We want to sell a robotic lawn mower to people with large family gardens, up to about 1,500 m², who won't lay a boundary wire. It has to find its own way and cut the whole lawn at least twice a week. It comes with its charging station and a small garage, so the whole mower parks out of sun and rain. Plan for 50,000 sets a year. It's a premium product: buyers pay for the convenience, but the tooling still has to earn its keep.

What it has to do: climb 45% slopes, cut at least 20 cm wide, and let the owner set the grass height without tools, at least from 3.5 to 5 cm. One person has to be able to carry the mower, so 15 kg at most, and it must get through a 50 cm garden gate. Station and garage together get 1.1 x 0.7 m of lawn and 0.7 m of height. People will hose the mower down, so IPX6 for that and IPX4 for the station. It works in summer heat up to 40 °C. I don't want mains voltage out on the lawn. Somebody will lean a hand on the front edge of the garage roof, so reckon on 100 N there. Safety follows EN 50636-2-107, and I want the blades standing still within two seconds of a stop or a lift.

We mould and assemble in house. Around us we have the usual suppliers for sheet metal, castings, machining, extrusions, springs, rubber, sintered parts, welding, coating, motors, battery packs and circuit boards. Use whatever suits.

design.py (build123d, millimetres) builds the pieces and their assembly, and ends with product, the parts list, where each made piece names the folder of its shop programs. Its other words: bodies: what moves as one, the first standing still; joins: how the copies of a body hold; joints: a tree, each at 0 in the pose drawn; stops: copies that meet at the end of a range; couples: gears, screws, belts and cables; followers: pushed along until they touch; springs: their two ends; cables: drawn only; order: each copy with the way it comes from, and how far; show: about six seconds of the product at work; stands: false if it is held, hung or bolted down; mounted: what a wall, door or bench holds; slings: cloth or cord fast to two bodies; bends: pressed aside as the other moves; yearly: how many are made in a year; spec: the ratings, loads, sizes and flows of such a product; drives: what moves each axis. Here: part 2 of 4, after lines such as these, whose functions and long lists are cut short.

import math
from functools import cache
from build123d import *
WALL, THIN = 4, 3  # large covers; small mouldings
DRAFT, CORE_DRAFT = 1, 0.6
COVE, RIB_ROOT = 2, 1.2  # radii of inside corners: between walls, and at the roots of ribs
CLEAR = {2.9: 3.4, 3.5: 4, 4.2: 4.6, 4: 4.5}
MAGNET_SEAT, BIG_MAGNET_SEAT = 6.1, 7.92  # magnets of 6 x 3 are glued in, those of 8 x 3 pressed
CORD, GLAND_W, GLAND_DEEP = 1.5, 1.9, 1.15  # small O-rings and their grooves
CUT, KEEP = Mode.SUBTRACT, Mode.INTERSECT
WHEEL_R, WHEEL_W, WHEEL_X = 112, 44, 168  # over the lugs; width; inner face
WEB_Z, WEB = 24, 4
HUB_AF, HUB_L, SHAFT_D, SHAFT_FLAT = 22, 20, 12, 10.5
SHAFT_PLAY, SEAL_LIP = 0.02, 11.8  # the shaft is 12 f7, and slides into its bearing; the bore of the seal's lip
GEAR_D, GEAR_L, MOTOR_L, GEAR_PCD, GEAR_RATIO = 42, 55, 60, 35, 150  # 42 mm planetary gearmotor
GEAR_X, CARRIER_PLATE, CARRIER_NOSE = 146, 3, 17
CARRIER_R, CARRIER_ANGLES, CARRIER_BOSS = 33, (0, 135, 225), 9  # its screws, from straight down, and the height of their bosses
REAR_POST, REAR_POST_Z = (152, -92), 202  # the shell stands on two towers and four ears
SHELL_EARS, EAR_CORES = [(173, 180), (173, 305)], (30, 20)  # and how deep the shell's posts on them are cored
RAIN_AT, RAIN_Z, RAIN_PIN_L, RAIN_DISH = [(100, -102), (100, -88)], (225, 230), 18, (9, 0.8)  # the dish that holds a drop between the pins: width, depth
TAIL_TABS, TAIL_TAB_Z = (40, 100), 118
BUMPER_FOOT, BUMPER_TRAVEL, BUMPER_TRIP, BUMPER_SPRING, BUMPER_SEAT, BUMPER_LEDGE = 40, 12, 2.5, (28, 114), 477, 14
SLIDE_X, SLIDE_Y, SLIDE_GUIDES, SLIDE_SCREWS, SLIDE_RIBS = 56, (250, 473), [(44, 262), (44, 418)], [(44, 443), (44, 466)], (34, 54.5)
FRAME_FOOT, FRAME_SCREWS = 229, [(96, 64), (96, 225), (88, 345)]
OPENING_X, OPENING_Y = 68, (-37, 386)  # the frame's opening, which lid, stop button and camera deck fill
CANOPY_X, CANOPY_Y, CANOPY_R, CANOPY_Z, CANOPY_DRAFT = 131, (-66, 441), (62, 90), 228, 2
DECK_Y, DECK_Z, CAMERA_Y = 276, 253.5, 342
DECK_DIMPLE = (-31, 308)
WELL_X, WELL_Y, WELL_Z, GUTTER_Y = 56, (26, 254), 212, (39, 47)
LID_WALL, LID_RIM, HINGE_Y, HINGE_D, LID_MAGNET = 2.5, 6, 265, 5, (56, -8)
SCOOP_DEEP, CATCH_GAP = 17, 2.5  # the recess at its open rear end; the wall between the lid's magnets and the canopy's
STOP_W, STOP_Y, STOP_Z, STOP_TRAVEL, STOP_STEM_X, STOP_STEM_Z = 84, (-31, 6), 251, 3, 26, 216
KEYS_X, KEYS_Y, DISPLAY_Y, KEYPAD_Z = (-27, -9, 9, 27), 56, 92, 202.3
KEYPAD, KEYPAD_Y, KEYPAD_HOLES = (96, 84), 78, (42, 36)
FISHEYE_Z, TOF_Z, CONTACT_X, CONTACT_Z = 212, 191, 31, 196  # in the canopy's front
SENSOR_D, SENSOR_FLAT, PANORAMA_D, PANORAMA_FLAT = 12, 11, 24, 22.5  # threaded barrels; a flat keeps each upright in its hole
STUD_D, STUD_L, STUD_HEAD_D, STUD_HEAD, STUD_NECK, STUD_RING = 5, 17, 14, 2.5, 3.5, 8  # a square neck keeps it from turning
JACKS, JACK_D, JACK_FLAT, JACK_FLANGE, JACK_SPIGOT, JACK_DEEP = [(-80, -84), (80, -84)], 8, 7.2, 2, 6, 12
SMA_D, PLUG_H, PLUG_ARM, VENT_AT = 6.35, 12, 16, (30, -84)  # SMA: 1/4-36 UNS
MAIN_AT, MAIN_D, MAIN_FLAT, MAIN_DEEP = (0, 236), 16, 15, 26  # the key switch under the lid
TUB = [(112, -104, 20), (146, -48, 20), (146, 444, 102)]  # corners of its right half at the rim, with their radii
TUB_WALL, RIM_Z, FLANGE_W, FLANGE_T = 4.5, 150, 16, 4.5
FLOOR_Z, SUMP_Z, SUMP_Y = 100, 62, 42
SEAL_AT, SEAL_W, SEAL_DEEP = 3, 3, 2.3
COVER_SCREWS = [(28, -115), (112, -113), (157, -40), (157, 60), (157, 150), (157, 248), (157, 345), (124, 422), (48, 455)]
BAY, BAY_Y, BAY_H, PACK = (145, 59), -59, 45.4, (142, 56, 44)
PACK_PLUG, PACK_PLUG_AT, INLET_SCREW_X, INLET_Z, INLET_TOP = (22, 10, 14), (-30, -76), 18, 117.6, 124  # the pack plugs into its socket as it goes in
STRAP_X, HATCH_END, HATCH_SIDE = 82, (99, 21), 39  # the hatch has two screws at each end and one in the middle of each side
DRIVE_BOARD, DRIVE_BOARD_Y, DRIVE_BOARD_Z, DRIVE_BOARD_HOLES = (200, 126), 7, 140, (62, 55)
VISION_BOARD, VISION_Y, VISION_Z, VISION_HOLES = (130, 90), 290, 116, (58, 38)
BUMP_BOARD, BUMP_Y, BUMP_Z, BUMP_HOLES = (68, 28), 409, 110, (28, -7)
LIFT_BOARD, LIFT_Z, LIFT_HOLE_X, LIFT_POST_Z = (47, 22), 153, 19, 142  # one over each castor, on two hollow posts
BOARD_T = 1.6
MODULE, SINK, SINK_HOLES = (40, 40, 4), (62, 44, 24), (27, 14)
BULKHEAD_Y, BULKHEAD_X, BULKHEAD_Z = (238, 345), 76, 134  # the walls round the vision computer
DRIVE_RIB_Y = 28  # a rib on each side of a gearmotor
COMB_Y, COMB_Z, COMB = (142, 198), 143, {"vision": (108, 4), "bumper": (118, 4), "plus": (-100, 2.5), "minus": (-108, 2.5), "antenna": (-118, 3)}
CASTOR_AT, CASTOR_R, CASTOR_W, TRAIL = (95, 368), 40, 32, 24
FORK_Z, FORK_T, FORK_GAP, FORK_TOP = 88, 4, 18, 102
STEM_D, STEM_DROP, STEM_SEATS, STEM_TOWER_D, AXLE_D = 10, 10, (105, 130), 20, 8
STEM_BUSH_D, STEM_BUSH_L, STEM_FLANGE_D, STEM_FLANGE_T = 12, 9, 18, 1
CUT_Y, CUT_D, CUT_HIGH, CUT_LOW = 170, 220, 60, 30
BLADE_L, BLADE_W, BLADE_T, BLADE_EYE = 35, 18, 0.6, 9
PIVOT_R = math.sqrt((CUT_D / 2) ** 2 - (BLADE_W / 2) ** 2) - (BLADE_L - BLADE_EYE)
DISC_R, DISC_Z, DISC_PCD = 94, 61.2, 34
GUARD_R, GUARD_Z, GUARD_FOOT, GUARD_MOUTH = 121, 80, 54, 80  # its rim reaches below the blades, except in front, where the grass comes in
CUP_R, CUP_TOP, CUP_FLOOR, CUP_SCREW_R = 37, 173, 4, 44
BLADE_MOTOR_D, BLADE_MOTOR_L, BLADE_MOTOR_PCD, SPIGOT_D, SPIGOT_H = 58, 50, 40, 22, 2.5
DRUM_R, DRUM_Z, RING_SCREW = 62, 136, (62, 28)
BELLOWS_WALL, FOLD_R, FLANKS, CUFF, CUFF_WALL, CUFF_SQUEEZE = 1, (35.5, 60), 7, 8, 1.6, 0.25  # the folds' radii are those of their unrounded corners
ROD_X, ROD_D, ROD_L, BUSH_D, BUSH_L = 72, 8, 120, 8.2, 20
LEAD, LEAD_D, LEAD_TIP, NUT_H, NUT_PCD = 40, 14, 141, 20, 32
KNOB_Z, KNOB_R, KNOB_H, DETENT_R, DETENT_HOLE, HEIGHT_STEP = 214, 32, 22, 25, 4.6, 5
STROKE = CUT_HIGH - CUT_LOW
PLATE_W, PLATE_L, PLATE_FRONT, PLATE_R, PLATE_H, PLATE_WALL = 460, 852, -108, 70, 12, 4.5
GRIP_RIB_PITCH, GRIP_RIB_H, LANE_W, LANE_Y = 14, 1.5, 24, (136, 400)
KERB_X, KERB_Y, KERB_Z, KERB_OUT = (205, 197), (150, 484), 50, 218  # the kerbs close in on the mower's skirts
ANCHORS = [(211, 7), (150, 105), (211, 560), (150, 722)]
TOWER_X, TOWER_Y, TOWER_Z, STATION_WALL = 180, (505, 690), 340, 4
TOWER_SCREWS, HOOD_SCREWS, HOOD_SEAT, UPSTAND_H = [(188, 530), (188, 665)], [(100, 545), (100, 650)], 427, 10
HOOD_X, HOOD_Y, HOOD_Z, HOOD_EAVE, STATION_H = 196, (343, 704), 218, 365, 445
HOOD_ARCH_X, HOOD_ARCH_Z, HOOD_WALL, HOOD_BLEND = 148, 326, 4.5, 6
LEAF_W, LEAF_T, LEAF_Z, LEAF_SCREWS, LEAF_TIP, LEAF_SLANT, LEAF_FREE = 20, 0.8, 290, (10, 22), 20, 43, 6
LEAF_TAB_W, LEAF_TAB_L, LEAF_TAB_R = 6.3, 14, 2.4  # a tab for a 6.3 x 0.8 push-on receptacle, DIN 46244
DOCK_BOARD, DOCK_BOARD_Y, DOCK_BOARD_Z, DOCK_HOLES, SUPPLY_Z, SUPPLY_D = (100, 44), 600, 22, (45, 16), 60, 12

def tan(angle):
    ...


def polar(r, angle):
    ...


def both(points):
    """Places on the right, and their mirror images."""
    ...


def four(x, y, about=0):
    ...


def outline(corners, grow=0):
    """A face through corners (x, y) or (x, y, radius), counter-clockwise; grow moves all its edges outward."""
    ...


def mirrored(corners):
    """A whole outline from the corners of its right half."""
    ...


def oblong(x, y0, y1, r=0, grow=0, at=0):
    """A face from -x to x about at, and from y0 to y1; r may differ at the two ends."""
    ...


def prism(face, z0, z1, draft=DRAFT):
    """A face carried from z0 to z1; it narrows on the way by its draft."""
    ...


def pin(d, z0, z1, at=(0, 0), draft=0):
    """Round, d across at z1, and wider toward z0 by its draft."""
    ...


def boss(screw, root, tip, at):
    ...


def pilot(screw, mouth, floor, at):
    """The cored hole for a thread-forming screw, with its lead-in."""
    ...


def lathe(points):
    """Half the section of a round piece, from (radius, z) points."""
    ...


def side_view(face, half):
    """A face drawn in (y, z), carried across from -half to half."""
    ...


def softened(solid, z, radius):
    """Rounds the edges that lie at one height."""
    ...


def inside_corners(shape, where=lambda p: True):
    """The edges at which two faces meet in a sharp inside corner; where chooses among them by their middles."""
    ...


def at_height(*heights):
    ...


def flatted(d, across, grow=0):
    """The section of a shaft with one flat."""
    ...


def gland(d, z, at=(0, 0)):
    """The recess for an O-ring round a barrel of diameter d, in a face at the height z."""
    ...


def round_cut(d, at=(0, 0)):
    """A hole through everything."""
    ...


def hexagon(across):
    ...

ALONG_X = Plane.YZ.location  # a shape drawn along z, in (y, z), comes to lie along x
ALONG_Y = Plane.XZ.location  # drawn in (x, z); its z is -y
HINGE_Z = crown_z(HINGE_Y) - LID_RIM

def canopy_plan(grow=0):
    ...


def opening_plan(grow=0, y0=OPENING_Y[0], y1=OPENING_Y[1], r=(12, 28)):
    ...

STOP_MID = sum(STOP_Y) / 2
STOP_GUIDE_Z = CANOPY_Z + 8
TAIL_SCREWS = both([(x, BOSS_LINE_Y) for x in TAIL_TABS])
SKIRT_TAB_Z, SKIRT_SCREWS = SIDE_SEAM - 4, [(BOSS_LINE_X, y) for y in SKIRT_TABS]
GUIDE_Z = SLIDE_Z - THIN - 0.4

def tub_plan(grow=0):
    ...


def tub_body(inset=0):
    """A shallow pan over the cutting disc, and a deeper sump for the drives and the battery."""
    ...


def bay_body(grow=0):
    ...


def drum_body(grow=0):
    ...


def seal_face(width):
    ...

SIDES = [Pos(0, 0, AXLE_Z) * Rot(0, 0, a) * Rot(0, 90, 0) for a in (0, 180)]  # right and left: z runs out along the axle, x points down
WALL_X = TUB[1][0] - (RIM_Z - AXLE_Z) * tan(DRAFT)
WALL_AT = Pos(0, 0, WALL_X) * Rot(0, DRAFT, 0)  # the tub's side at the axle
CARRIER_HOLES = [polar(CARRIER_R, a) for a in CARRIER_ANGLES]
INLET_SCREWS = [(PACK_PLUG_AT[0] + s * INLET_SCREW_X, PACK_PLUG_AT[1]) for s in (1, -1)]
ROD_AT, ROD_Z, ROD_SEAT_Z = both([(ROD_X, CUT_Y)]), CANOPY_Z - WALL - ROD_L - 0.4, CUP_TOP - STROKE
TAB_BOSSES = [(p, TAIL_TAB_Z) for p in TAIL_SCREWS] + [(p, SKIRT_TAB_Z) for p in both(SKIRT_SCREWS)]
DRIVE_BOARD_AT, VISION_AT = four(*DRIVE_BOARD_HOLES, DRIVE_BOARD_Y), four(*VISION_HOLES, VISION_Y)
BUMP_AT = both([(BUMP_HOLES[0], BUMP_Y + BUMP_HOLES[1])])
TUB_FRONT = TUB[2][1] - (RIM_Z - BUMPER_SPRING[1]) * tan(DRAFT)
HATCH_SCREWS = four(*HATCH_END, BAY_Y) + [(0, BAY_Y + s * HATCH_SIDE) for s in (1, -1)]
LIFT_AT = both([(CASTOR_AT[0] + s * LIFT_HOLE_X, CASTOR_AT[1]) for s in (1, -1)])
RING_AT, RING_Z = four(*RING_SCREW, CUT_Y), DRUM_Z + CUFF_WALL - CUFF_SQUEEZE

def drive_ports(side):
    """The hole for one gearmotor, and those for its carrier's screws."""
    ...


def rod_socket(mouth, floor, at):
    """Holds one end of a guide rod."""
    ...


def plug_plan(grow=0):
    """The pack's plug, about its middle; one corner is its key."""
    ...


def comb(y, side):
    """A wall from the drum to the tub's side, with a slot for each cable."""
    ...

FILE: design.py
def make_tub():
    under, floor, sump, bay_top = RIM_Z - FLANGE_T, FLOOR_Z + TUB_WALL, SUMP_Z + TUB_WALL, SUMP_Z + BAY_H + TUB_WALL
    castors, posts, ears = both([CASTOR_AT]), both([REAR_POST]), both(SHELL_EARS)
    blind = [(4.2, p, SUMP_Z) for p in HATCH_SCREWS] + [(3.5, p, SUMP_Z) for p in both([(STRAP_X, BAY_Y)])] + [(4.2, p, GUIDE_Z) for p in both(SLIDE_GUIDES)]
    stands = [(4.2, p, bay_top if p[1] < 0 else floor, DRIVE_BOARD_Z) for p in DRIVE_BOARD_AT] + [(2.9, p, floor, VISION_Z) for p in VISION_AT] + [(2.9, p, BUMP_Z - 8.5, BUMP_Z) for p in BUMP_AT]
    stands += [(2.9, p, bay_top - 2.5, INLET_Z) for p in INLET_SCREWS]
    stands += [(2.9, p, LIFT_POST_Z + 1, LIFT_Z) for p in LIFT_AT] + [(3.5, p, floor, RING_Z) for p in RING_AT]
    with BuildPart() as part:
        add(tub_body())
        # The flange, with ears and towers for the shell
        lugs = [Pos(*p) * Rot(0, 0, 0 if p[0] > 0 else 180) * Rot(0, 0, turn * math.copysign(1, p[0])) * outline([(r, -r, r - 0.5), (r, r, r - 0.5), (-22, r + 6), (-22, -r - 6)])
                for places, r, turn in ((ears, 7, 0), (posts, 13, -30)) for p in places]
        add([prism(f, RIM_Z, under, 2) for f in (tub_plan(FLANGE_W), *lugs)])
        fillet(inside_corners(part.part, lambda p: p.Z < under + 0.1), TUB_WALL / 3)
        add([pin(17, RIM_Z, REAR_POST_Z, p, 1.5) for p in posts])
        add([tub_body(TUB_WALL), softened(prism(seal_face(SEAL_W + 1), RIM_Z - SEAL_DEEP, RIM_Z, 0), RIM_Z - SEAL_DEEP, 0.5)], mode=CUT)
        # Battery bay, and the drum round the cutting unit
        add([bay_body(TUB_WALL), drum_body(TUB_WALL)])
        add([bay_body(), drum_body()], mode=CUT)
        fillet(inside_corners(part.part, at_height(sump, floor, SUMP_Z + BAY_H, RIM_Z)), TUB_WALL / 3)
        # Bulkheads, cable combs, and ribs beside the drives
        add([prism(oblong(143, y - 2, y + 2), floor - 1, z, 0.6) for y, z in ((88, floor + 8), *((y, BULKHEAD_Z) for y in BULKHEAD_Y))] + [comb(y, side) for y in COMB_Y for side in (1, -1)])
        add([prism(oblong(2, *BULKHEAD_Y, at=s * BULKHEAD_X), floor - 1, BULKHEAD_Z, 0.6) for s in (1, -1)])
        add([prism(oblong(8, y - 2, y + 2, at=x), sump - 1, BULKHEAD_Z, 0.6) for x, y in four(TUB[1][0] - 11.5, DRIVE_RIB_Y)])
        fillet(inside_corners(part.part, lambda p: abs(p.X) < TUB[1][0] and p.Y > BAY_Y), RIB_ROOT)
        # Castor towers, seats of the guide rods, and webs that stay the panels' bosses
        add([pin(d, floor - 1, z, p, 0.7) for p in castors for d, z in ((STEM_TOWER_D, STEM_SEATS[1]), (STEM_FLANGE_D + 11, STEM_SEATS[0] + WALL))])
        fillet(inside_corners(part.part, lambda p: p.Y > BULKHEAD_Y[1] and p.Z < STEM_SEATS[1]), RIB_ROOT)
        add([pin(13.5, floor - 1, ROD_SEAT_Z, p, 0.7) for p in ROD_AT])
        add([prism(oblong(3, CUT_Y - 1.6, CUT_Y + 1.6, at=s * (DRUM_R + 1.5)), floor - 1, DRUM_Z - 1) for s in (1, -1)])
        add([prism(oblong(1.6, y, y + 13.5, at=x), under + 1, TAIL_TAB_Z + 1) for x, y in TAIL_SCREWS])
        add([prism(oblong(6.75, y - 1.6, y + 1.6, at=x - math.copysign(6.75, x)), under + 1, SKIRT_TAB_Z + 1) for x, y in both(SKIRT_SCREWS)])
        add([boss(d, z0 - 1, z1, p) for d, p, z0, z1 in stands] + [boss(d, z + 4.5 if z == GUIDE_Z else z + 1, z + 15, p) for d, p, z in blind])
        add([pin(9, floor - 1, LIFT_POST_Z + 0.5, p, 0.7) for p in LIFT_AT])
        add([boss(4.2, SUMP_Z + 6, SUMP_Z, HATCH_SCREWS[-1]), *(prism(oblong(1.6, y - 5.5, y + 5.5), SUMP_Z + 3.5, SUMP_Z + 14) for _, y in HATCH_SCREWS[-2:] for y in [y - math.copysign(1, y - BAY_Y)])])
        add([boss(4.2, under + 1, RIM_Z - 14, p) for p in both(COVER_SCREWS)] + [boss(4.2, under + 1, z, p) for p, z in TAB_BOSSES] + [pin(9, FLOOR_Z + 1, GUIDE_Z, p) for p in both(SLIDE_GUIDES)])
        # Bosses for the drive carriers, cups for the bumper's springs
        add([side * boss(4.2, WALL_X - 1.5, GEAR_X + CARRIER_BOSS, p) for side in SIDES for p in CARRIER_HOLES])
        add([ALONG_Y * pin(16, 1 - TUB_FRONT, -TUB_FRONT - 3, p) for p in both([BUMPER_SPRING])])
        holes = [pilot(d, z1, z0, p) for d, p, z0, z1 in stands] + [pilot(d, z, z + 12.5, p) for d, p, z in blind]
        holes += [pin(4.6, FLOOR_Z, LIFT_POST_Z - 1.5, p, 0.7) for p in LIFT_AT]
        holes += [pilot(4.2, RIM_Z, RIM_Z - 15, p) for p in both(COVER_SCREWS)] + [pilot(4.2, z, under + 1, p) for p, z in TAB_BOSSES]
        holes += [round_cut(CLEAR[4.2], p) for p in ears + posts] + [pin(11, under - 1, REAR_POST_Z - WALL, p, 1.5) for p in posts]
        holes += [Pos(*PACK_PLUG_AT) * prism(plug_plan(0.6), bay_top - TUB_WALL - 1, bay_top + 1)]
        holes += [rod_socket(ROD_SEAT_Z, ROD_Z, p) for p in ROD_AT]
        (low, high), seat, flange = STEM_SEATS, (STEM_BUSH_D - 0.08) / 2, STEM_FLANGE_D / 2
        seats = lathe([(0, FLOOR_Z), (flange + 1.2, FLOOR_Z), (flange + 0.4, low), (seat + 0.4, low), (seat, low + 0.6), (seat, low + STEM_BUSH_L), (seat - 0.5, low + STEM_BUSH_L),
                       (seat - 0.35, high - STEM_BUSH_L), (seat, high - STEM_BUSH_L), (seat, high - 0.6), (seat + 0.4, high), (0, high)])
        holes += [Pos(*p) * Solid.revolve(seats, 360, Axis.Z) for p in castors]
        holes += [port for side in SIDES for port in drive_ports(side)] + [ALONG_Y * pin(12.6, -TUB_FRONT - 0.2, -TUB_FRONT - 4, p) for p in both([BUMPER_SPRING])]
        add(holes, mode=CUT)
    return part.part


def make_main_seal():
    """A rounded cord that stands higher than its groove."""
    with BuildPart() as part:
        extrude(seal_face(SEAL_W), SEAL_W, dir=(0, 0, 1))
        fillet([e for z in (0, -1) for e in part.edges().group_by(Axis.Z)[z]], SEAL_W / 2 - 0.2)
    return part.part


def canopy_body(inset=0):
    """The tower with its camera deck, less the well under the lid and the gutter that drains it to both sides."""
    tower = softened(prism(canopy_plan(-inset), RIM_Z, CANOPY_Z - inset, CANOPY_DRAFT), CANOPY_Z - inset, 4.5 - inset)
    deck = prism(opening_plan(-0.6 - inset, DECK_Y - 1, r=(6, 28)), CANOPY_Z - 6, DECK_Z - inset)
    well = softened(prism(oblong(WELL_X, *WELL_Y, 12, inset), CANOPY_Z + 1, WELL_Z - inset, 3), WELL_Z - inset, 2 + inset)
    gutter = softened(prism(oblong(CANOPY_X + 10, *GUTTER_Y, 0, inset), CANOPY_Z + 1, WELL_Z - inset, 2), WELL_Z - inset, COVE + inset)
    return tower.fuse(deck).cut(well, gutter).clean()


def canopy_face(x, z):
    """A place on the canopy's front, with z pointing out of it."""
    return Pos(x, CANOPY_Y[1] - (z - RIM_Z) * tan(CANOPY_DRAFT), z) * Rot(CANOPY_DRAFT - 90, 0, 0)


# Each port in the canopy's front: the section of its hole, the bore of its O-ring, x, z
SENSOR_HOLE, STUD_HOLE = Rot(0, 0, 90) * flatted(SENSOR_D, SENSOR_FLAT, 0.2), oblong(STUD_D / 2, -STUD_D / 2, STUD_D / 2, 0, 0.2)
FRONT_PORTS = [(SENSOR_HOLE, SENSOR_D, 0, FISHEYE_Z), (SENSOR_HOLE, SENSOR_D, 0, TOF_Z), *((STUD_HOLE, STUD_RING, s * CONTACT_X, CONTACT_Z) for s in (1, -1))]
KEYPAD_AT, STOP_AT = four(*KEYPAD_HOLES, KEYPAD_Y), both([(STOP_STEM_X, STOP_MID)])
DETENT_AT, DETENT_FLOOR = (0, CUT_Y + DETENT_R), 198
KNOB_STEPS = [k * 360 * HEIGHT_STEP / LEAD for k in range(STROKE // HEIGHT_STEP + 1)]
POINTER = -45
THRUST_Z, CATCH_Z = CUP_TOP + THIN + NUT_H, CANOPY_Z - CATCH_GAP


def front_ports(reach):
    """The holes in the canopy's front, each with the recess for its O-ring."""
    near, far = 8 - CANOPY_Y[1], -CANOPY_Y[1] - reach
    outside = canopy_face(0, TOF_Z) * prism(oblong(60, -60, 60), -GLAND_DEEP, 40, 0)
    return [(ALONG_Y * Pos(x, z) * prism(section, near, far, 0)).fuse(ALONG_Y * pin(d + 2 * GLAND_W, near, far, (x, z)) & outside) for section, d, x, z in FRONT_PORTS]


def saddle(side):
    """Carries one pin of the lid. A lid that is forced past its stop springs out over the low crest, and is pushed back up the ramp."""
    r, crest = HINGE_D / 2 + 0.1, HINGE_Z - 1.3
    slot = Pos(HINGE_Y, HINGE_Z) * outline(mirrored([(r + 0.05, -r, r), (r + 0.3, 4)]))
    ramp = outline([(HINGE_Y - 36, CANOPY_Z), (HINGE_Y - 4, crest), (HINGE_Y, crest), (HINGE_Y, 260), (HINGE_Y - 36, 260)])
    return prism(oblong(1.8, HINGE_Y - 35, HINGE_Y + 8, at=side * (OPENING_X + 2)), CANOPY_Z - 1, HINGE_Z + 2.5, 0.7).cut(side_view(slot, 100), side_view(ramp, 100))


def make_canopy():
    """The sealed cover; only its flanks and the camera deck show."""
    under = WELL_Z - WALL
    with BuildPart() as part:
        add([canopy_body(), prism(tub_plan(FLANGE_W), RIM_Z, RIM_Z + WALL, 2)])
        add(canopy_body(WALL), mode=CUT)
        fillet(inside_corners(part.part), COVE)
        # Saddles for the lid's pins, guides of the stop button, seats of the magnets
        add([saddle(1), saddle(-1), *(pin(d, CANOPY_Z - 1, z, p, 0.5) for p in STOP_AT for d, z in ((11.6, STOP_STEM_Z), (14, STOP_GUIDE_Z)))])
        add([pin(10, CANOPY_Z - 1, CATCH_Z - 3, p, 2) for p in both([LID_MAGNET])])
        # Sockets of the guide rods, bearing of the height screw, pocket of its detent, bosses of the keypad
        add([pin(12.4, CANOPY_Z - 1, WELL_Z, p, DRAFT) for p in ROD_AT])
        add([pin(16, under + 1, THRUST_Z, (0, CUT_Y), DRAFT), pin(17, under + 1, KNOB_Z, (0, CUT_Y)), pin(10.5, under + 1, DETENT_FLOOR - 2.5, DETENT_AT, DRAFT), pin(10.5, under + 1, KNOB_Z, DETENT_AT),
             *(boss(2.9, under + 1, KEYPAD_Z, p) for p in KEYPAD_AT)])
        holes = [round_cut(10.3, (0, CUT_Y)), pin(12.5, KNOB_Z - 2, KNOB_Z + 1, (0, CUT_Y)), pin(6.3, DETENT_FLOOR, KNOB_Z + 1, DETENT_AT)]
        holes += [h for p in STOP_AT for h in (pin(7.35, STOP_GUIDE_Z, STOP_STEM_Z, p, 0.55), pin(9.8, STOP_GUIDE_Z - 2, STOP_GUIDE_Z, p))]
        keyed = [(PANORAMA_D, PANORAMA_FLAT, DECK_Z, (0, CAMERA_Y)), (MAIN_D, MAIN_FLAT, WELL_Z, MAIN_AT), *((JACK_D, JACK_FLAT, RIM_Z + WALL, p) for p in JACKS)]
        holes += [h for d, flat, z, p in keyed for h in (Pos(*p) * prism(flatted(d, flat, 0.2), z - WALL - 1, z, 0), gland(d, z, p))]
        holes += [round_cut(12.4, (0, STOP_MID)), gland(12, CANOPY_Z, (0, STOP_MID)), round_cut(5, VENT_AT), pin(3, DECK_Z, DECK_Z - 1, DECK_DIMPLE, 20)]
        holes += [pin(MAGNET_SEAT, CATCH_Z - 3, CATCH_Z, p) for p in both([LID_MAGNET])] + [pilot(2.9, KEYPAD_Z, WELL_Z - 1.2, p) for p in KEYPAD_AT]
        holes += [rod_socket(WELL_Z, CANOPY_Z - WALL, p) for p in ROD_AT]
        holes += [round_cut(CLEAR[4.2], p) for p in both(COVER_SCREWS)] + [round_cut(CLEAR[3.5], p) for p in both(FRAME_SCREWS)] + front_ports(2)
        holes += [round_cut(14, (x, KEYS_Y)) for x in KEYS_X] + [prism(oblong(27, DISPLAY_Y - 11.5, DISPLAY_Y + 11.5, 2), under - 1, WELL_Z + 1, 0)]
        # The scale of cutting heights
        holes += [Pos(0, CUT_Y) * Rot(0, 0, POINTER + a) * prism(oblong(3.5, -0.7, 0.7, at=KNOB_R + 9), WELL_Z - 0.5, WELL_Z + 1, 0) for a in KNOB_STEPS]
        add(holes, mode=CUT)
    return part.part


FOIL, FOIL_T = (44, KEYS_Y - 16, DISPLAY_Y + 22, 6), 0.25


def make_key_foil():
    """Seals the keys and the display."""
    with BuildPart() as part:
        extrude(oblong(*FOIL), FOIL_T, dir=(0, 0, 1))
    return part.part


# ================================================================ battery bay
HATCH_GAP, HATCH_SEAL_T, STRAP_T, STRAP_W = 1.4, 2, 1.5, 20
HATCH_SEAL, HATCH_SEAL_BAND = (STRAP_X + 6, BAY[1] / 2 + 1, 6), (0.5, 4.5)
HATCH_X = HATCH_END[0] + 7


def hatch_seal_plan(grow=0):
    x, y, r = HATCH_SEAL
    return oblong(x, -y, y, r, grow)


def make_hatch():
    """From the tub's underside down."""
    holes, side = [(x, y - BAY_Y) for x, y in HATCH_SCREWS], BAY[1] / 2 + 8
    top = -HATCH_GAP
    with BuildPart() as part:
        add(prism(oblong(HATCH_X, -side, side, 12), top, top - WALL, 2))
        add(prism(oblong(9, -HATCH_SIDE - 6, HATCH_SIDE + 6, 6), top, top - WALL, 2))
        add(softened(prism(hatch_seal_plan(WALL), top - 1, top - 4 - WALL, 5), top - 4 - WALL, 2))
        add(prism(hatch_seal_plan(), top, top - 4, 5), mode=CUT)
        add([pin(7.6, top - 1, 0, p) for p in holes])  # they keep the seal from being crushed
        add([round_cut(CLEAR[4.2], p) for p in holes], mode=CUT)
    return part.part


def make_hatch_seal():
    with BuildPart() as part:
        extrude(hatch_seal_plan(HATCH_SEAL_BAND[1]) - hatch_seal_plan(HATCH_SEAL_BAND[0]), HATCH_SEAL_T, dir=(0, 0, 1))
    return part.part


def make_strap():
    with BuildPart() as part:
        with BuildSketch():
            RectangleRounded(STRAP_W, 2 * STRAP_X + 10, 4)
            with GridLocations(0, 2 * STRAP_X, 1, 2):
                Circle(CLEAR[3.5] / 2, mode=CUT)
        extrude(amount=STRAP_T)
    return part.part


# ================================================================ wheel drives, along z from the gearbox's face
CARRIER_FACE = Pos(0, 0, -GEAR_X) * WALL_AT
GEAR_HOLES = [polar(GEAR_PCD / 2, 45 + 90 * k) for k in range(4)]
HUB_Z = WHEEL_X - GEAR_X + WEB_Z - HUB_L
AXLE_BEARING_Z, AXLE_SEAL_Z = 6, 12


def make_carrier():
    ears = [Rot(0, 0, a) * outline([(CARRIER_R + 8.5, -8, 7), (CARRIER_R + 8.5, 8, 7), (20, 14), (20, -14)]) for a in CARRIER_ANGLES]
    with BuildPart() as part:
        add([pin(58, -3, CARRIER_PLATE, draft=2), *(prism(f, -3, CARRIER_PLATE, 2) for f in ears)])
        add([pin(27, 1, CARRIER_NOSE, draft=DRAFT), *(pin(13.6, 1, CARRIER_BOSS + THIN, p, DRAFT) for p in CARRIER_HOLES)])
        # Its face leans with the tub's wall, and has a groove for the O-ring
        add([CARRIER_FACE * pin(120, 0, -10), CARRIER_FACE * (pin(52.6, -1, 1.5) - pin(47.4, -1, 1.5)), pin(GEAR_D + 0.3, -5, 0)], mode=CUT)
        seat = 20.92 / 2  # for a 6801 bearing; its crush ribs are not drawn
        revolve(lathe([(0, 0), (9.5, 0), (9.4, AXLE_BEARING_Z), (seat, AXLE_BEARING_Z), (seat, AXLE_SEAL_Z - 1), (10.8, AXLE_SEAL_Z),
                       (10.95, AXLE_SEAL_Z), (11, CARRIER_NOSE - 1), (11.5, CARRIER_NOSE), (0, CARRIER_NOSE)]), Axis.Z, mode=CUT)
        add([round_cut(CLEAR[4], p) for p in GEAR_HOLES] + [h for p in CARRIER_HOLES for h in (pin(8.9, -5, CARRIER_BOSS, p, DRAFT), round_cut(CLEAR[4.2], p))], mode=CUT)
    return part.part


def make_wheel_hub():
    with BuildPart() as part:
        extrude(outline([(*polar((HUB_AF + 0.1) / math.sqrt(3), 60 * k), 1) for k in range(6)]), HUB_L, dir=(0, 0, 1))
        extrude(flatted(SHAFT_D, SHAFT_FLAT, 0.04), HUB_L, dir=(0, 0, 1), mode=CUT)
    return part.part


def make_gearbox():
    with BuildPart() as part:
        revolve(lathe([(SHAFT_D / 2 + 0.03, 0), (GEAR_D / 2 - 0.5, 0), (GEAR_D / 2, -0.5), (GEAR_D / 2, -GEAR_L), (5, -GEAR_L), (5, 12.5 - GEAR_L),
                       (17, 12.5 - GEAR_L), (17, -19.9), (SHAFT_D / 2 + 0.03, -19.9)]), Axis.Z)
        add([pin(4, 0, -9, p) for p in GEAR_HOLES], mode=CUT)
    return part.part


def make_output_shaft():
    """With the planet carrier on its end."""
    r, end = (SHAFT_D - SHAFT_PLAY) / 2, HUB_Z + HUB_L
    with BuildPart() as part:
        revolve(lathe([(0, 13 - GEAR_L), (16, 13 - GEAR_L), (16, -20), (r, -20), (r, end - 0.5), (r - 0.5, end), (3, end), (3, end - 14), (0, end - 14)]), Axis.Z)
        add(prism(oblong(3, -8, 8, at=SHAFT_FLAT - SHAFT_D / 2 + 3), HUB_Z, end, 0), mode=CUT)
    return part.part


def motor_case(d, length, shaft, rotor):
    """A motor's case and stator, from its face at z = 0 down, with the room of its rotor."""
    with BuildPart() as part:
        revolve(lathe([(shaft / 2 + 0.03, 0), (d / 2, 0), (d / 2, 1.5 - length), (d / 2 - 1.5, -length), (0, -length), (0, 2.9 - length), (shaft / 2 + 0.03, 2.9 - length), (shaft / 2 + 0.03, 10.9 - length),
                       (rotor / 2 + 0.5, 10.9 - length), (rotor / 2 + 0.5, -10.9), (shaft / 2 + 0.03, -10.9)]), Axis.Z)
    return part.part


def rotor_line(length, shaft, rotor):
    return [(0, 3 - length), (shaft / 2, 3 - length), (shaft / 2, 11 - length), (rotor / 2, 11 - length), (rotor / 2, -11), (shaft / 2, -11)]


def make_wheel_motor():
    return motor_case(GEAR_D, MOTOR_L, 5, 20)


def make_wheel_rotor():
    """With the sun gear on its end."""
    with BuildPart() as part:
        revolve(lathe([*rotor_line(MOTOR_L, 5, 20), (2.5, 3), (4.5, 3), (4.5, 12.8), (0, 12.8)]), Axis.Z)
    return part.part


# ================================================================ castors, about their stems
FORK_SPLAY = 1.5
FORK_SIDE = [(-TRAIL - 12, CASTOR_R - 11, 10.5), (-TRAIL + 5, CASTOR_R - 11, 10.5), (15, FORK_Z - FORK_T), (14.5, FORK_Z), (-22, FORK_Z), (-TRAIL - 12, CASTOR_R + 1)]
AXLE_HALF = FORK_GAP + FORK_T + (FORK_Z - FORK_T - CASTOR_R + 6) * tan(FORK_SPLAY) + 0.05


def fork_body(inset=0):
    x, z = FORK_GAP + FORK_T - inset, FORK_Z - inset
    return ALONG_Y * prism(outline(mirrored([(x + (FORK_Z - FORK_T - 20) * tan(FORK_SPLAY), 20), (x - (FORK_T - inset) * tan(FORK_SPLAY), z, 6 - inset)])), -60, 60, 0)


def axle_hole(x0, x1):
    return ALONG_X * pin(AXLE_D + 0.1, x0, x1, (-TRAIL, CASTOR_R))


def make_castor_fork():
    with BuildPart() as part:
        add(fork_body())
        add(fork_body(FORK_T), mode=CUT)
        add(side_view(outline(FORK_SIDE), 40), mode=KEEP)
        add(pin(16.4, FORK_Z - 1, FORK_TOP, draft=DRAFT))
        add([round_cut(STEM_D - 0.1), axle_hole(-40, 40)], mode=CUT)
    return part.part


COLLAR_Z, CLIP_Z = STEM_SEATS[0] - STEM_FLANGE_T, STEM_SEATS[1] + STEM_FLANGE_T + STEM_DROP
CLIP_T, STEM_TOP, STEM_COLLAR_D, JOURNAL_D = 1, CLIP_Z + 5, 12.5, STEM_D - 0.06


def stem_line():
    """From the knurled end, which is pressed into the fork, to the clip's groove."""
    r, journal, low = STEM_D / 2, JOURNAL_D / 2, FORK_Z - FORK_T + 0.5
    return [(r - 0.6, low), (r, low + 0.6), (r, FORK_TOP), (STEM_COLLAR_D / 2, FORK_TOP), (STEM_COLLAR_D / 2, COLLAR_Z), (journal, COLLAR_Z),
            (journal, CLIP_Z), (4, CLIP_Z), (4, CLIP_Z + CLIP_T + 0.05), (journal, CLIP_Z + CLIP_T + 0.05), (journal, STEM_TOP - 0.6), (journal - 0.6, STEM_TOP)]


def make_castor_stem():
    """Its top is bored for the lift magnet."""
    line = stem_line()
    with BuildPart() as part:
        revolve(lathe([(0, line[0][1]), *line, (0, STEM_TOP)]), Axis.Z)
        revolve(lathe([(0, STEM_TOP), (0, STEM_TOP - 3 - MAGNET_SEAT / 2 / tan(70)), (MAGNET_SEAT / 2, STEM_TOP - 3), (MAGNET_SEAT / 2, STEM_TOP)]), Axis.Z, mode=CUT)
    return part.part


def make_castor_wheel():
    w, hub, web = CASTOR_W / 2, FORK_GAP + 0.7, 1.8
    half = [(AXLE_D / 2 + 0.27, hub - 0.5), (AXLE_D / 2 + 0.7, hub), (7, hub), (7.4, web, 1), (CASTOR_R - 4.1, web, 1), (CASTOR_R - 3.8, w), (CASTOR_R - 0.7, w, 2)]
    with BuildPart() as part:
        revolve(lathe([*half, (CASTOR_R, 0), *((r, -z, *k) for r, z, *k in half[::-1]), (AXLE_D / 2 + 0.1, 0)]), Axis.Z)
        with PolarLocations(0, 6):
            add([prism(oblong(1.1, 6, CASTOR_R - 2), 0, s * (w - 3)) for s in (1, -1)])
    return part.part


AXLE_CLIP, AXLE_GROOVE = 7, (-AXLE_HALF - 0.95, -AXLE_HALF)  # for a DIN 6799 clip


def axle_line():
    r, end = AXLE_D / 2, -AXLE_HALF - 3.5
    return [(0, end), (r - 0.6, end), (r, end + 0.6), (r, AXLE_HALF), (6, AXLE_HALF), (6, AXLE_HALF + 2), (5.5, AXLE_HALF + 2.5), (0, AXLE_HALF + 2.5)]


def make_castor_axle():
    with BuildPart() as part:
        revolve(lathe(axle_line()), Axis.Z)
        add(pin(AXLE_D + 1, *AXLE_GROOVE) - pin(AXLE_CLIP, *AXLE_GROOVE), mode=CUT)
    return part.part


# ================================================================ cutting unit, about the disc's axis
CUP_Z = GUARD_Z + WALL
MOTOR_Z = CUP_Z + CUP_FLOOR
MOTOR_HOLES = [polar(BLADE_MOTOR_PCD / 2, 60 * k) for k in range(6)]  # three screws hold the motor in its cup, and three the guard
CUP_HOLES = [polar(CUP_SCREW_R, 45 + 90 * k) for k in range(4)]
NUT_HOLES = [polar(NUT_PCD / 2, 90 + 120 * k) for k in range(3)]
DISC_HOLES = [polar(DISC_PCD / 2, 60 + 120 * k) for k in range(3)]
BLADE_ANGLES = (0, 120, 240)
VENT_R, MOTOR_RING = 26, 50
BLADE_HUB_Z = DISC_Z + THIN
BLADE_HUB_TOP = GUARD_Z - 2
INSERT_Z = DISC_Z + 9.5


def cup_r(z):
    return CUP_R - (CUP_TOP - z) * tan(DRAFT)


def make_cup():
    bore = SPIGOT_D / 2 + 0.1  # centres the motor
    with BuildPart() as part:
        revolve(lathe([(bore, CUP_Z), (cup_r(CUP_Z), CUP_Z, 0.8), (cup_r(CUP_TOP - WALL), CUP_TOP - WALL, 1), (CUP_SCREW_R + 5.8, CUP_TOP - WALL), (CUP_SCREW_R + 6, CUP_TOP), (CUP_R - WALL, CUP_TOP, 1),
                       (cup_r(MOTOR_Z) - WALL, MOTOR_Z, 1), (bore + 0.7, MOTOR_Z), (bore, MOTOR_Z - 1)]), Axis.Z)
        add(gland(MOTOR_RING, MOTOR_Z) - pin(MOTOR_RING - 0.4, CUP_Z, MOTOR_Z + 2), mode=CUT)  # the motor's O-ring lies outside its screws
        add([round_cut(CLEAR[4], p) for p in MOTOR_HOLES] + [round_cut(CLEAR[3.5], p) for p in CUP_HOLES], mode=CUT)
    return part.part


def make_yoke():
    """Carries the cup and the nut, and runs on the two rods. The motor's warm air leaves through its holes, and a slot holds its lead."""
    top, r = CUP_TOP + THIN, CUP_SCREW_R + 6
    with BuildPart() as part:
        add([pin(2 * r, CUP_TOP, top, draft=2), prism(outline(mirrored([(30, -30), (ROD_X + 8, -7, 7), (ROD_X + 8, 7, 7), (30, 30)])), CUP_TOP, top, 2)])
        add(pin(2 * (CUP_R - WALL) - 0.8, CUP_TOP + 1, CUP_TOP - 3, draft=3) - pin(2 * (CUP_R - WALL) - 5, CUP_TOP - 4, CUP_TOP + 1))
        add([boss(3.5, top - 1, top + 9, p) for p in CUP_HOLES] + [boss(3.5, CUP_TOP + 1, CUP_TOP - 7, p) for p in NUT_HOLES] + [pin(13, top - 1, CUP_TOP + BUSH_L, (x, 0), DRAFT) for x in (ROD_X, -ROD_X)])
        add([prism(oblong(ROD_X / 2 - 14, -1.1, 1.1, at=s * (ROD_X / 2 + 9)), top - 1, top + 8) for s in (1, -1)])
        add([round_cut(7, polar(VENT_R, s * a)) for a in (30, 60, 120, 150) for s in (1, -1)] + [prism(oblong(2.55, -r - 5, 2.55 - VENT_R, 2.5), CUP_TOP - 4, top + 1, 0)], mode=CUT)
        add([round_cut(LEAD_D + 2), *(round_cut(BUSH_D, (x, 0)) for x in (ROD_X, -ROD_X))]
            + [pilot(3.5, CUP_TOP, top + 10, p) for p in CUP_HOLES] + [pilot(3.5, top, CUP_TOP - 8, p) for p in NUT_HOLES], mode=CUT)
    return part.part


def guard_line(inset=0):
    return [(0, CUP_Z - inset), (GUARD_R - 9 - inset * 0.7, CUP_Z - inset, 8 - inset), (GUARD_R - inset * 1.1, GUARD_FOOT)]


def guard_mouth():
    return ALONG_Y * prism(outline(mirrored([(GUARD_MOUTH + 4, GUARD_FOOT - 1), (GUARD_MOUTH, DISC_Z, 3)])), 0, -GUARD_R - 40, 0)


def make_guard():
    with BuildPart() as part:
        revolve(lathe([(13, CUP_Z), *guard_line()[1:], *guard_line(WALL)[:0:-1], (13, GUARD_Z)]), Axis.Z)
        # Its collar squeezes the bellows' cuff onto the cup
        grip = cup_r(CUP_Z + 5) + CUFF_WALL - CUFF_SQUEEZE
        revolve(lathe([(grip, CUP_Z), (grip + 2.4, CUP_Z), (grip + 2.3, CUP_Z + 6), (grip + 0.7, CUP_Z + 6), (grip + 0.05, CUP_Z + 5)]), Axis.Z)
        with PolarLocations(0, 8):
            add(prism(oblong(1.1, DRUM_R - 4, GUARD_R - 18), CUP_Z - 1, CUP_Z + 5))
        add([guard_mouth(), *(round_cut(9, p) for p in MOTOR_HOLES[::2]), *(round_cut(CLEAR[4], p) for p in MOTOR_HOLES[1::2])], mode=CUT)
    return part.part


DRUM_BORE = DRUM_R - TUB_WALL
CUFF_LOW, CUFF_HIGH = CUP_Z + 1 + CUFF, DRUM_Z - CUFF + 1


def bellows_room(out=0):
    """The room inside the bellows' folds, which lie between the cuff on the cup and the cuff in the tub's drum; out reaches into its wall."""
    rise, low, high = (CUFF_HIGH - CUFF_LOW) / FLANKS, cup_r(CUP_Z + 5) + BELLOWS_WALL / 2, DRUM_BORE - CUFF_WALL + BELLOWS_WALL / 2
    folds = [(FOLD_R[k % 2], CUFF_LOW + k * rise, 1.2) for k in range(1, FLANKS)]
    middle = [(-5, CUP_Z - 5), (low, CUP_Z - 5), (low, CUFF_LOW, 1.2), *folds, (high, CUFF_HIGH, 1.2), (high, 200), (-5, 200)]
    return Solid.revolve(Plane.XZ * (outline(middle, out - BELLOWS_WALL / 2) & oblong(50, CUP_Z + 1, 190, at=50)).face(), 360, Axis.Z)


def make_bellows():
    """Thin and deeply folded, it pulls with about 4 N at the lowest cut."""
    low, top = cup_r(CUP_Z + 5), DRUM_Z + CUFF_WALL
    with BuildPart() as part:
        add(bellows_room(BELLOWS_WALL) & pin(2 * DRUM_R, CUP_Z, top))
        add(pin(2 * (low + CUFF_WALL), CUP_Z + 1, CUFF_LOW - 1.5))
        revolve(lathe([(0, CUFF_HIGH + 1.2), (DRUM_BORE, CUFF_HIGH + 1.2), (DRUM_BORE, DRUM_Z), (DRUM_R - 1, DRUM_Z), (DRUM_R - 1, top), (0, top)]), Axis.Z)
        add(bellows_room(), mode=CUT)
    return part.part


def make_bellows_ring():
    """Its spigot squeezes the bellows' upper cuff into the drum, and its flange the lip onto the drum's rim."""
    grip, top, screws = DRUM_BORE - CUFF_WALL + CUFF_SQUEEZE, RING_Z + THIN, four(*RING_SCREW)
    with BuildPart() as part:
        add([pin(2 * DRUM_R + 1.8, RING_Z, top, draft=2), *(pin(11, RING_Z, top, p, 2) for p in screws)])
        revolve(lathe([(0, CUFF_HIGH + 2), (grip - 0.7, CUFF_HIGH + 2), (grip - 0.05, CUFF_HIGH + 3), (grip + 0.02, RING_Z), (0, RING_Z)]), Axis.Z)
        add([pin(2 * (grip - THIN), top, CUFF_HIGH + 2, draft=DRAFT), *(round_cut(CLEAR[3.5], p) for p in screws)], mode=CUT)
    return part.part


def make_blade_motor():
    """Its face is at z = 0, and looks up as drawn here."""
    r = SPIGOT_D / 2
    with BuildPart() as part:
        add(motor_case(BLADE_MOTOR_D, BLADE_MOTOR_L, 8, 30))
        revolve(lathe([(4.03, 0), (r, 0), (r, SPIGOT_H - 0.4), (r - 0.4, SPIGOT_H), (4.03, SPIGOT_H)]), Axis.Z)
        add([pin(4, 0, -5.5, p) for p in MOTOR_HOLES], mode=CUT)
    return part.part


def make_blade_rotor():
    end = MOTOR_Z - BLADE_HUB_Z - 0.3
    with BuildPart() as part:
        revolve(lathe([*rotor_line(BLADE_MOTOR_L, 8, 30), (4, end - 0.4), (3.6, end), (2, end), (2, end - 10), (0, end - 10)]), Axis.Z)
        add(prism(oblong(2, -6, 6, at=5), MOTOR_Z - BLADE_HUB_TOP, end, 0), mode=CUT)
    return part.part


def make_blade_hub():
    z, r = BLADE_HUB_Z, DISC_PCD / 2 + 5.5
    with BuildPart() as part:
        revolve(lathe([(0, z), (7.3, z, 0.8), (7.5, z - 2.5), (9.9, z - 2.5), (10, z), (r, z), (r - 0.15, z + 6, 1), (8.3, z + 6, 1.5), (8, BLADE_HUB_TOP, 0.8), (0, BLADE_HUB_TOP)]), Axis.Z)
        add([prism(flatted(8, 7, 0.04), z, BLADE_HUB_TOP, 0), *(round_cut(4, p) for p in DISC_HOLES)], mode=CUT)
    return part.part


def make_disc():
    top, pivots = BLADE_HUB_Z, [polar(PIVOT_R, a) for a in BLADE_ANGLES]
    with BuildPart() as part:
        revolve(lathe([(10.1, DISC_Z), (DISC_R, DISC_Z), (DISC_R - 0.3, top + 5), (DISC_R - 2.6, top + 5), (DISC_R - 2.8, top, 1), (10.1, top)]), Axis.Z)
        with PolarLocations(0, 6):
            add(Rot(0, 0, -90) * prism(oblong(1.1, DISC_PCD / 2 + 8, DISC_R - 1.5), top - 1, top + 4))
        add([pin(10.5, top - 1, INSERT_Z, p, DRAFT) for p in pivots])
        add([h for p in pivots for h in (pin(5, INSERT_Z - 8, INSERT_Z, p), round_cut(4.2, p))] + [round_cut(CLEAR[4], p) for p in DISC_HOLES], mode=CUT)
    return part.part


BLADE_BEVEL, BLADE_HOLE = 20, 6.3


def make_blade():
    """About its eye, pointing along x; both long edges are ground."""
    with BuildPart() as part:
        with BuildSketch(Plane.YZ.offset(-BLADE_EYE)):
            Trapezoid(BLADE_W, BLADE_T, BLADE_BEVEL, align=(Align.CENTER, Align.MIN))
        extrude(amount=BLADE_L)
        Hole(BLADE_HOLE / 2)
    return part.part


SHOULDER_L, BLADE_HEAD, BLADE_THREAD = 1.3, 2.6, 8


def blade_screw_line(shank=4):
    """About the shoulder's seat, head up."""
    top = SHOULDER_L + BLADE_HEAD
    return [(0, -BLADE_THREAD), (shank / 2 - 0.3, -BLADE_THREAD), (shank / 2, 0.4 - BLADE_THREAD), (shank / 2, 0), (3, 0), (3, SHOULDER_L), (4.8, SHOULDER_L), (4.8, top - 0.8), (4, top), (0, top)]


def make_blade_screw():
    """Its thread has a locking patch, which is not drawn."""
    top = SHOULDER_L + BLADE_HEAD
    with BuildPart() as part:
        revolve(lathe(blade_screw_line()), Axis.Z)
        add(prism(hexagon(3), top, top - 2, 0), mode=CUT)
    return part.part


KNOB_SEAT = KNOB_Z + 12
KNOB_UNDER = KNOB_Z + 0.8

def make_lead_screw():
    with BuildPart() as part:
        revolve(lathe([(0, LEAD_TIP), (LEAD_D / 2 - 1, LEAD_TIP), (LEAD_D / 2, LEAD_TIP + 1), (LEAD_D / 2, THRUST_Z - 0.3), (5, THRUST_Z - 0.3), (5, KNOB_SEAT - 0.6), (4.4, KNOB_SEAT), (2, KNOB_SEAT),
                       (2, KNOB_SEAT - 10), (0, KNOB_SEAT - 10)]), Axis.Z)
        add(prism(oblong(2, -6, 6, at=5.5), KNOB_Z + 1, KNOB_SEAT, 0), mode=CUT)
    return part.part


def make_lead_nut():
    with BuildPart() as part:
        revolve(lathe([(LEAD_D / 2 + 0.05, 0), (21, 0), (21, 5), (11, 5), (11, NUT_H), (LEAD_D / 2 + 0.05, NUT_H)]), Axis.Z)
        add([round_cut(CLEAR[3.5], p) for p in NUT_HOLES], mode=CUT)
    return part.part


def make_knob():
    top, under, grip = KNOB_Z + KNOB_H, KNOB_UNDER, 19
    with BuildPart() as part:
        revolve(lathe([(2.25, KNOB_SEAT), (2.25, KNOB_SEAT + 3), (5, KNOB_SEAT + 3), (5.3, top, 1), (grip - 0.6, top, 3), (grip, under + 3, 1), (KNOB_R - 0.05, under + 3), (KNOB_R, under), (grip - 2.5, under),
                       (grip - 3.1, top - 2.5, 1), (7.9, top - 2.5, 1), (7.5, KNOB_Z), (0, KNOB_Z), (0, KNOB_SEAT)]), Axis.Z)
        with PolarLocations(0, 12, 15):
            add(prism(oblong(1.2, grip - 2, grip + 1.8, 0), under + 2, top - 4))
        add(Rot(0, 0, POINTER) * prism(outline([(KNOB_R - 2, -5), (KNOB_R + 4.5, 0, 1), (KNOB_R - 2, 5)]), under, under + 3, 2))
        add([prism(flatted(10, 8.5, 0.14), KNOB_Z + 1, KNOB_SEAT, CORE_DRAFT), pin(10.4, KNOB_Z, KNOB_Z + 1), *(round_cut(DETENT_HOLE, polar(DETENT_R, 90 - a)) for a in KNOB_STEPS)], mode=CUT)
    return part.part


# ================================================================ springs, pins, boards
BALL_Z, STOP_SPRING_Z = KNOB_UNDER - math.sqrt(3 ** 2 - (DETENT_HOLE / 2) ** 2), STOP_GUIDE_Z + 1.6
# wire, outside, coils, free and fitted length
SPRINGS = {"stop": (0.8, 10.6, 4, 17, round(STOP_Z - LID_WALL - STOP_SPRING_Z, 2)), "bumper": (1, 12, 8, 42, round(BUMPER_SEAT - TUB_FRONT - 0.2, 2)),
           "detent": (0.7, 5.7, 9, 17, round(BALL_Z - math.sqrt(3 ** 2 - 2.15 ** 2) - DETENT_FLOOR, 2))}


def ring(bore, outside, z0, z1):
    with BuildPart() as part:
        revolve(lathe([(bore / 2, z0), (outside / 2, z0), (outside / 2, z1), (bore / 2, z1)]), Axis.Z)
    return part.part


def make_spring(which):
    wire, outside, _, _, fitted = SPRINGS[which]
    return ring(outside - 2 * wire, outside, 0, fitted)


def stud_line(shank=STUD_D, neck=STUD_D):
    r = STUD_HEAD_D / 2
    return [(0, -STUD_L), (shank / 2 - 0.4, -STUD_L), (shank / 2, 0.5 - STUD_L), *([(shank / 2, -STUD_NECK), (neck / 2, -STUD_NECK)] if neck > shank else []), (neck / 2, 0),
            (r, 0), (r, STUD_HEAD - 1), (r - 1.5, STUD_HEAD), (0, STUD_HEAD)]


def make_charging_stud():
    with BuildPart() as part:
        revolve(lathe(stud_line()), Axis.Z)
        extrude(oblong(STUD_D / 2, -STUD_D / 2, STUD_D / 2), STUD_NECK, dir=(0, 0, -1))
    return part.part


# Its shank stands out of its boss for a push-on contact of 3 mm
RAIN_PIN = [(0, -RAIN_PIN_L), (1.2, -RAIN_PIN_L), (1.5, 0.5 - RAIN_PIN_L), (1.5, 0), (3, 0), (3, 1.4), (2, 2.2), (0, 2.2)]


def make_rain_pin():
    with BuildPart() as part:
        revolve(lathe(RAIN_PIN), Axis.Z)
    return part.part


# size, and the holes as (diameter, x, y)
BOARDS = {"drive": (DRIVE_BOARD, [(4.5, *p) for p in four(*DRIVE_BOARD_HOLES)]),
          "vision": (VISION_BOARD, [(3.2, *p) for p in four(*VISION_HOLES) + four(*SINK_HOLES)]),
          "keypad": (KEYPAD, [(3.2, *p) for p in four(*KEYPAD_HOLES)]),
          "bumper": (BUMP_BOARD, [(3.2, *p) for p in both([BUMP_HOLES])]),
          "lift": (LIFT_BOARD, [(3.2, *p) for p in both([(LIFT_HOLE_X, 0)])]),
          "dock": (DOCK_BOARD, [(3.2, *p) for p in four(*DOCK_HOLES)])}


def make_board(which):
    size, holes = BOARDS[which]
    with BuildPart() as part:
        with BuildSketch():
            Rectangle(*size)
            for d, *at in holes:
                with Locations(tuple(at)):
                    Circle(d / 2, mode=CUT)
        extrude(amount=BOARD_T)
    return part.part


def sink_section():
    """A bridge over the vision module, with nine fins, as (x, z)."""
    w, _, h = SINK
    base, leg = MODULE[2] + 4, SINK_HOLES[0] - 4
    fins = [p for k in range(9) for x in [w / 2 - 1 - k * (w - 2) / 8] for p in ((x + 1, base), (x + 0.8, h), (x - 0.8, h), (x - 1, base))]
    return [(-w / 2, 0), (-leg, 0), (-leg, MODULE[2]), (leg, MODULE[2]), (leg, 0), (w / 2, 0), *fins]


def make_heat_sink():
    with BuildPart() as part:
        extrude(Plane.XZ * outline(sink_section()), SINK[1] / 2, both=True)
        add([Pos(*p) * Solid.revolve(lathe([(0, 0), (1.5, 0), (1.5, 5.5), (1.25, 5.5), (1.25, 7), (0, 7.75)]), 360, Axis.Z) for p in four(*SINK_HOLES)], mode=CUT)
    return part.part


# ================================================================ charging station, in the product's frame
PLATE_TOP = PLATE_H - GRIP_RIB_H


def plate_body(inset=0):
    """A low slab with bevelled edges, and a guide kerb on each side."""
    plan = oblong(PLATE_W / 2, PLATE_FRONT, PLATE_FRONT + PLATE_L, PLATE_R, -inset * math.sqrt(2))
    slab = prism(plan, 0, PLATE_TOP - inset, 45)
    (mouth, throat), (y0, y1) = KERB_X, KERB_Y
    rings = [Pos(0, 0, z) * outline([(out, near, 5), (out, far, 5), (throat - lean, far, 5), (mouth - lean, near, 5)], -0.8 * inset).outer_wire() for lean, out, near, far, z in (
        (4, PLATE_W / 2 - 3, y0 - 4 - inset / 2, y1, 2 - inset / 2), (0, KERB_OUT, y0 + 22 - inset / 2, y1 - 6, KERB_Z - inset))]
    kerb = softened(Solid.make_loft(rings, True), KERB_Z - inset, 2.5 - 0.4 * inset)
    return slab.fuse(kerb, kerb.mirror(Plane.YZ))


def tower_plan(grow=0):
    return oblong(TOWER_X, *TOWER_Y, 14, grow)


def make_station_plate():
    under = PLATE_TOP - PLATE_WALL
    with BuildPart() as part:
        add(plate_body())
        fillet(inside_corners(part.part, at_height(PLATE_TOP)), COVE)
        # Ribs for the wheels to grip; they run out over the bevel
        rib = outline([(-4, 0.5), (4, 0.5), (3.6, PLATE_TOP - 0.3), (2, PLATE_H), (-2, PLATE_H), (-3.6, PLATE_TOP - 0.3)])
        strips = Compound([side_view(Pos(k * GRIP_RIB_PITCH, 0) * rib, PLATE_W / 2) for k in range(-6, 10)])
        add((prism(oblong(PLATE_W / 2, PLATE_FRONT, 300, PLATE_R, -2), 1, PLATE_H + 1, 32) & strips).solids())
        add(plate_body(PLATE_WALL), mode=CUT)
        add([prism(oblong(LANE_W / 2, *LANE_Y, 6, at=x), PLATE_TOP - 0.5, PLATE_H, 45) for x, _ in both([CASTOR_AT])])  # lanes for the castors
        # Ribs below
        grid = [prism(oblong(1.3, PLATE_FRONT + 30, PLATE_FRONT + PLATE_L - 30, at=x), under + 1, 0) for x, in both([(x,) for x in (45, 110, 170)])]
        grid += [prism(oblong(KERB_X[1] - 6, y - 1.3, y + 1.3), under + 1, 0) for y in range(-35, 700, 74)]
        add(grid)
        fillet(inside_corners(part.part, lambda p: abs(p.Z - under) < 0.01 and abs(p.X) < KERB_X[1] - 5 and abs(p.Y - PLATE_FRONT - PLATE_L / 2) < PLATE_L / 2 - 29), RIB_ROOT)
        # An upstand locates the tower, and keeps out the water that runs under its foot
        add(prism(tower_plan(-STATION_WALL - 0.3), PLATE_TOP - 1, PLATE_TOP + UPSTAND_H, 2) - softened(prism(tower_plan(-STATION_WALL - 3.6), PLATE_TOP, PLATE_TOP + UPSTAND_H, -2), PLATE_TOP, RIB_ROOT))
        add([boss(2.9, PLATE_TOP - 1, DOCK_BOARD_Z, p) for p in four(*DOCK_HOLES, DOCK_BOARD_Y)])
        holes = [pilot(2.9, DOCK_BOARD_Z, PLATE_TOP, p) for p in four(*DOCK_HOLES, DOCK_BOARD_Y)]
        add(holes + [pin(12, 20, 0, p, 2) for p in both(ANCHORS)] + [pin(CLEAR[4.2], under, PLATE_TOP, p) for p in both(TOWER_SCREWS)], mode=CUT)
    return part.part


def tower_body(inset=0):
    return prism(tower_plan(-inset), PLATE_TOP, TOWER_Z - inset)


def tower_face(z, rear=False):
    """A place on the tower's front or rear wall, with z pointing out of it."""
    lean = (z - PLATE_TOP) * tan(DRAFT)
    return Pos(0, TOWER_Y[1] - lean, z) * Rot(0, 0, 180) * Rot(90 - DRAFT, 0, 0) if rear else Pos(0, TOWER_Y[0] + lean, z) * Rot(90 - DRAFT, 0, 0)


LEAF_AT = [tower_face(LEAF_Z) * Pos(x, 0) for x in (CONTACT_X, -CONTACT_X)]
LEAF_SCREW_AT = [at * Pos(0, y) for at in LEAF_AT for y in LEAF_SCREWS]
LEAF_R, LEAF_BASE = 3, LEAF_SCREWS[1] + 7
LEAF_TAB_AT = [at * Pos(0, LEAF_BASE + LEAF_TAB_R + LEAF_T / 2) for at in LEAF_AT]
SUPPLY_AT = tower_face(SUPPLY_Z, rear=True)


def tower_ports(reach):
    """The holes through the front and the rear wall, carried outward by reach."""
    through = lambda section, at, way: ALONG_Y * Pos(at.position.X, at.position.Z) * prism(section, -at.position.Y + 6 * way, -at.position.Y - reach * way, 0)
    disc = lambda d: Face(Wire.make_circle(d / 2))
    front = [through(disc(CLEAR[4]), at, -1) for at in LEAF_SCREW_AT] + [through(oblong(LEAF_TAB_W / 2 + 0.5, -LEAF_TAB_R - 1, 1, 0.5), at, -1) for at in LEAF_TAB_AT]
    recess = through(disc(SUPPLY_D + 2 * GLAND_W), SUPPLY_AT, 1) & SUPPLY_AT * pin(40, -GLAND_DEEP, 40)
    return front, [through(flatted(SUPPLY_D, SENSOR_FLAT, 0.2), SUPPLY_AT, 1).fuse(recess)]


def make_tower():
    boss_z = PLATE_TOP + 15.5
    with BuildPart() as part:
        add(softened(tower_body(), TOWER_Z, 7))
        # A flange whose bosses take screws from under the plate, and hollow posts that carry the hood
        add([prism(tower_plan(14), PLATE_TOP, PLATE_TOP + STATION_WALL, 3), *(pin(17, TOWER_Z - 1, HOOD_SEAT, p, DRAFT) for p in both(HOOD_SCREWS))])
        fillet(inside_corners(part.part), COVE)
        add([boss(4.2, PLATE_TOP + 1, boss_z, p) for p in both(TOWER_SCREWS)])
        add([prism(oblong(4, y - 1.2, y + 1.2, at=x - math.copysign(6, x)), PLATE_TOP + 1, boss_z - 1) for x, y in both(TOWER_SCREWS)])
        add(softened(tower_body(STATION_WALL), TOWER_Z - STATION_WALL, 3), mode=CUT)
        holes = [h for p in both(HOOD_SCREWS) for h in (pin(11, TOWER_Z - STATION_WALL, HOOD_SEAT - WALL, p, DRAFT), pin(CLEAR[4.2], HOOD_SEAT - WALL, HOOD_SEAT, p))]
        add(holes + [pilot(4.2, PLATE_TOP, boss_z - 2.5, p) for p in both(TOWER_SCREWS)] + sum(tower_ports(2), []), mode=CUT)
    return part.part


def hood_body(inset=0):
    plan = oblong(HOOD_X, *HOOD_Y, (84, 40), -inset)
    eave = oblong(HOOD_X, *HOOD_Y, (84, 40), -inset - (HOOD_EAVE - inset / 3 - HOOD_Z) * tan(DRAFT))
    ridge = oblong(HOOD_X - 62, HOOD_Y[0] + 120, HOOD_Y[1] - 24, (60, 30), -inset / 2)
    rings = [Pos(0, 0, z) * f.outer_wire() for f, z in ((plan, HOOD_Z), (eave, HOOD_EAVE - inset / 3), (ridge, STATION_H - inset))]
    return softened(Solid.make_loft(rings, True), HOOD_EAVE - inset / 3, HOOD_BLEND - inset)


def hood_arch(deep=90):
    return ALONG_Y * prism(outline(mirrored([(HOOD_ARCH_X + 2, HOOD_Z - 1), (HOOD_ARCH_X - 2, HOOD_ARCH_Z, 30)])), -HOOD_Y[0] - deep, 60 - HOOD_Y[0], 0)


def make_hood():
    with BuildPart() as part:
        add(hood_body())
        add([hood_body(HOOD_WALL), hood_arch()], mode=CUT)
        fillet(inside_corners(part.part), COVE)
        # It is screwed from inside the tower, so that its top is closed
        add([boss(4.2, STATION_H - 1, HOOD_SEAT, p) for p in both(HOOD_SCREWS)])
        fillet(inside_corners(part.part), RIB_ROOT)
        add([pilot(4.2, HOOD_SEAT, STATION_H - HOOD_WALL, p) for p in both(HOOD_SCREWS)], mode=CUT)
    return part.part


LEAF_REACH = round(tower_face(PLATE_H + CONTACT_Z).position.Y - (CANOPY_Y[1] - (CONTACT_Z - RIM_Z) * tan(CANOPY_DRAFT) + STUD_HEAD) + 0.1, 1)
LEAF_DROP = (LEAF_REACH - LEAF_T) / tan(LEAF_SLANT)
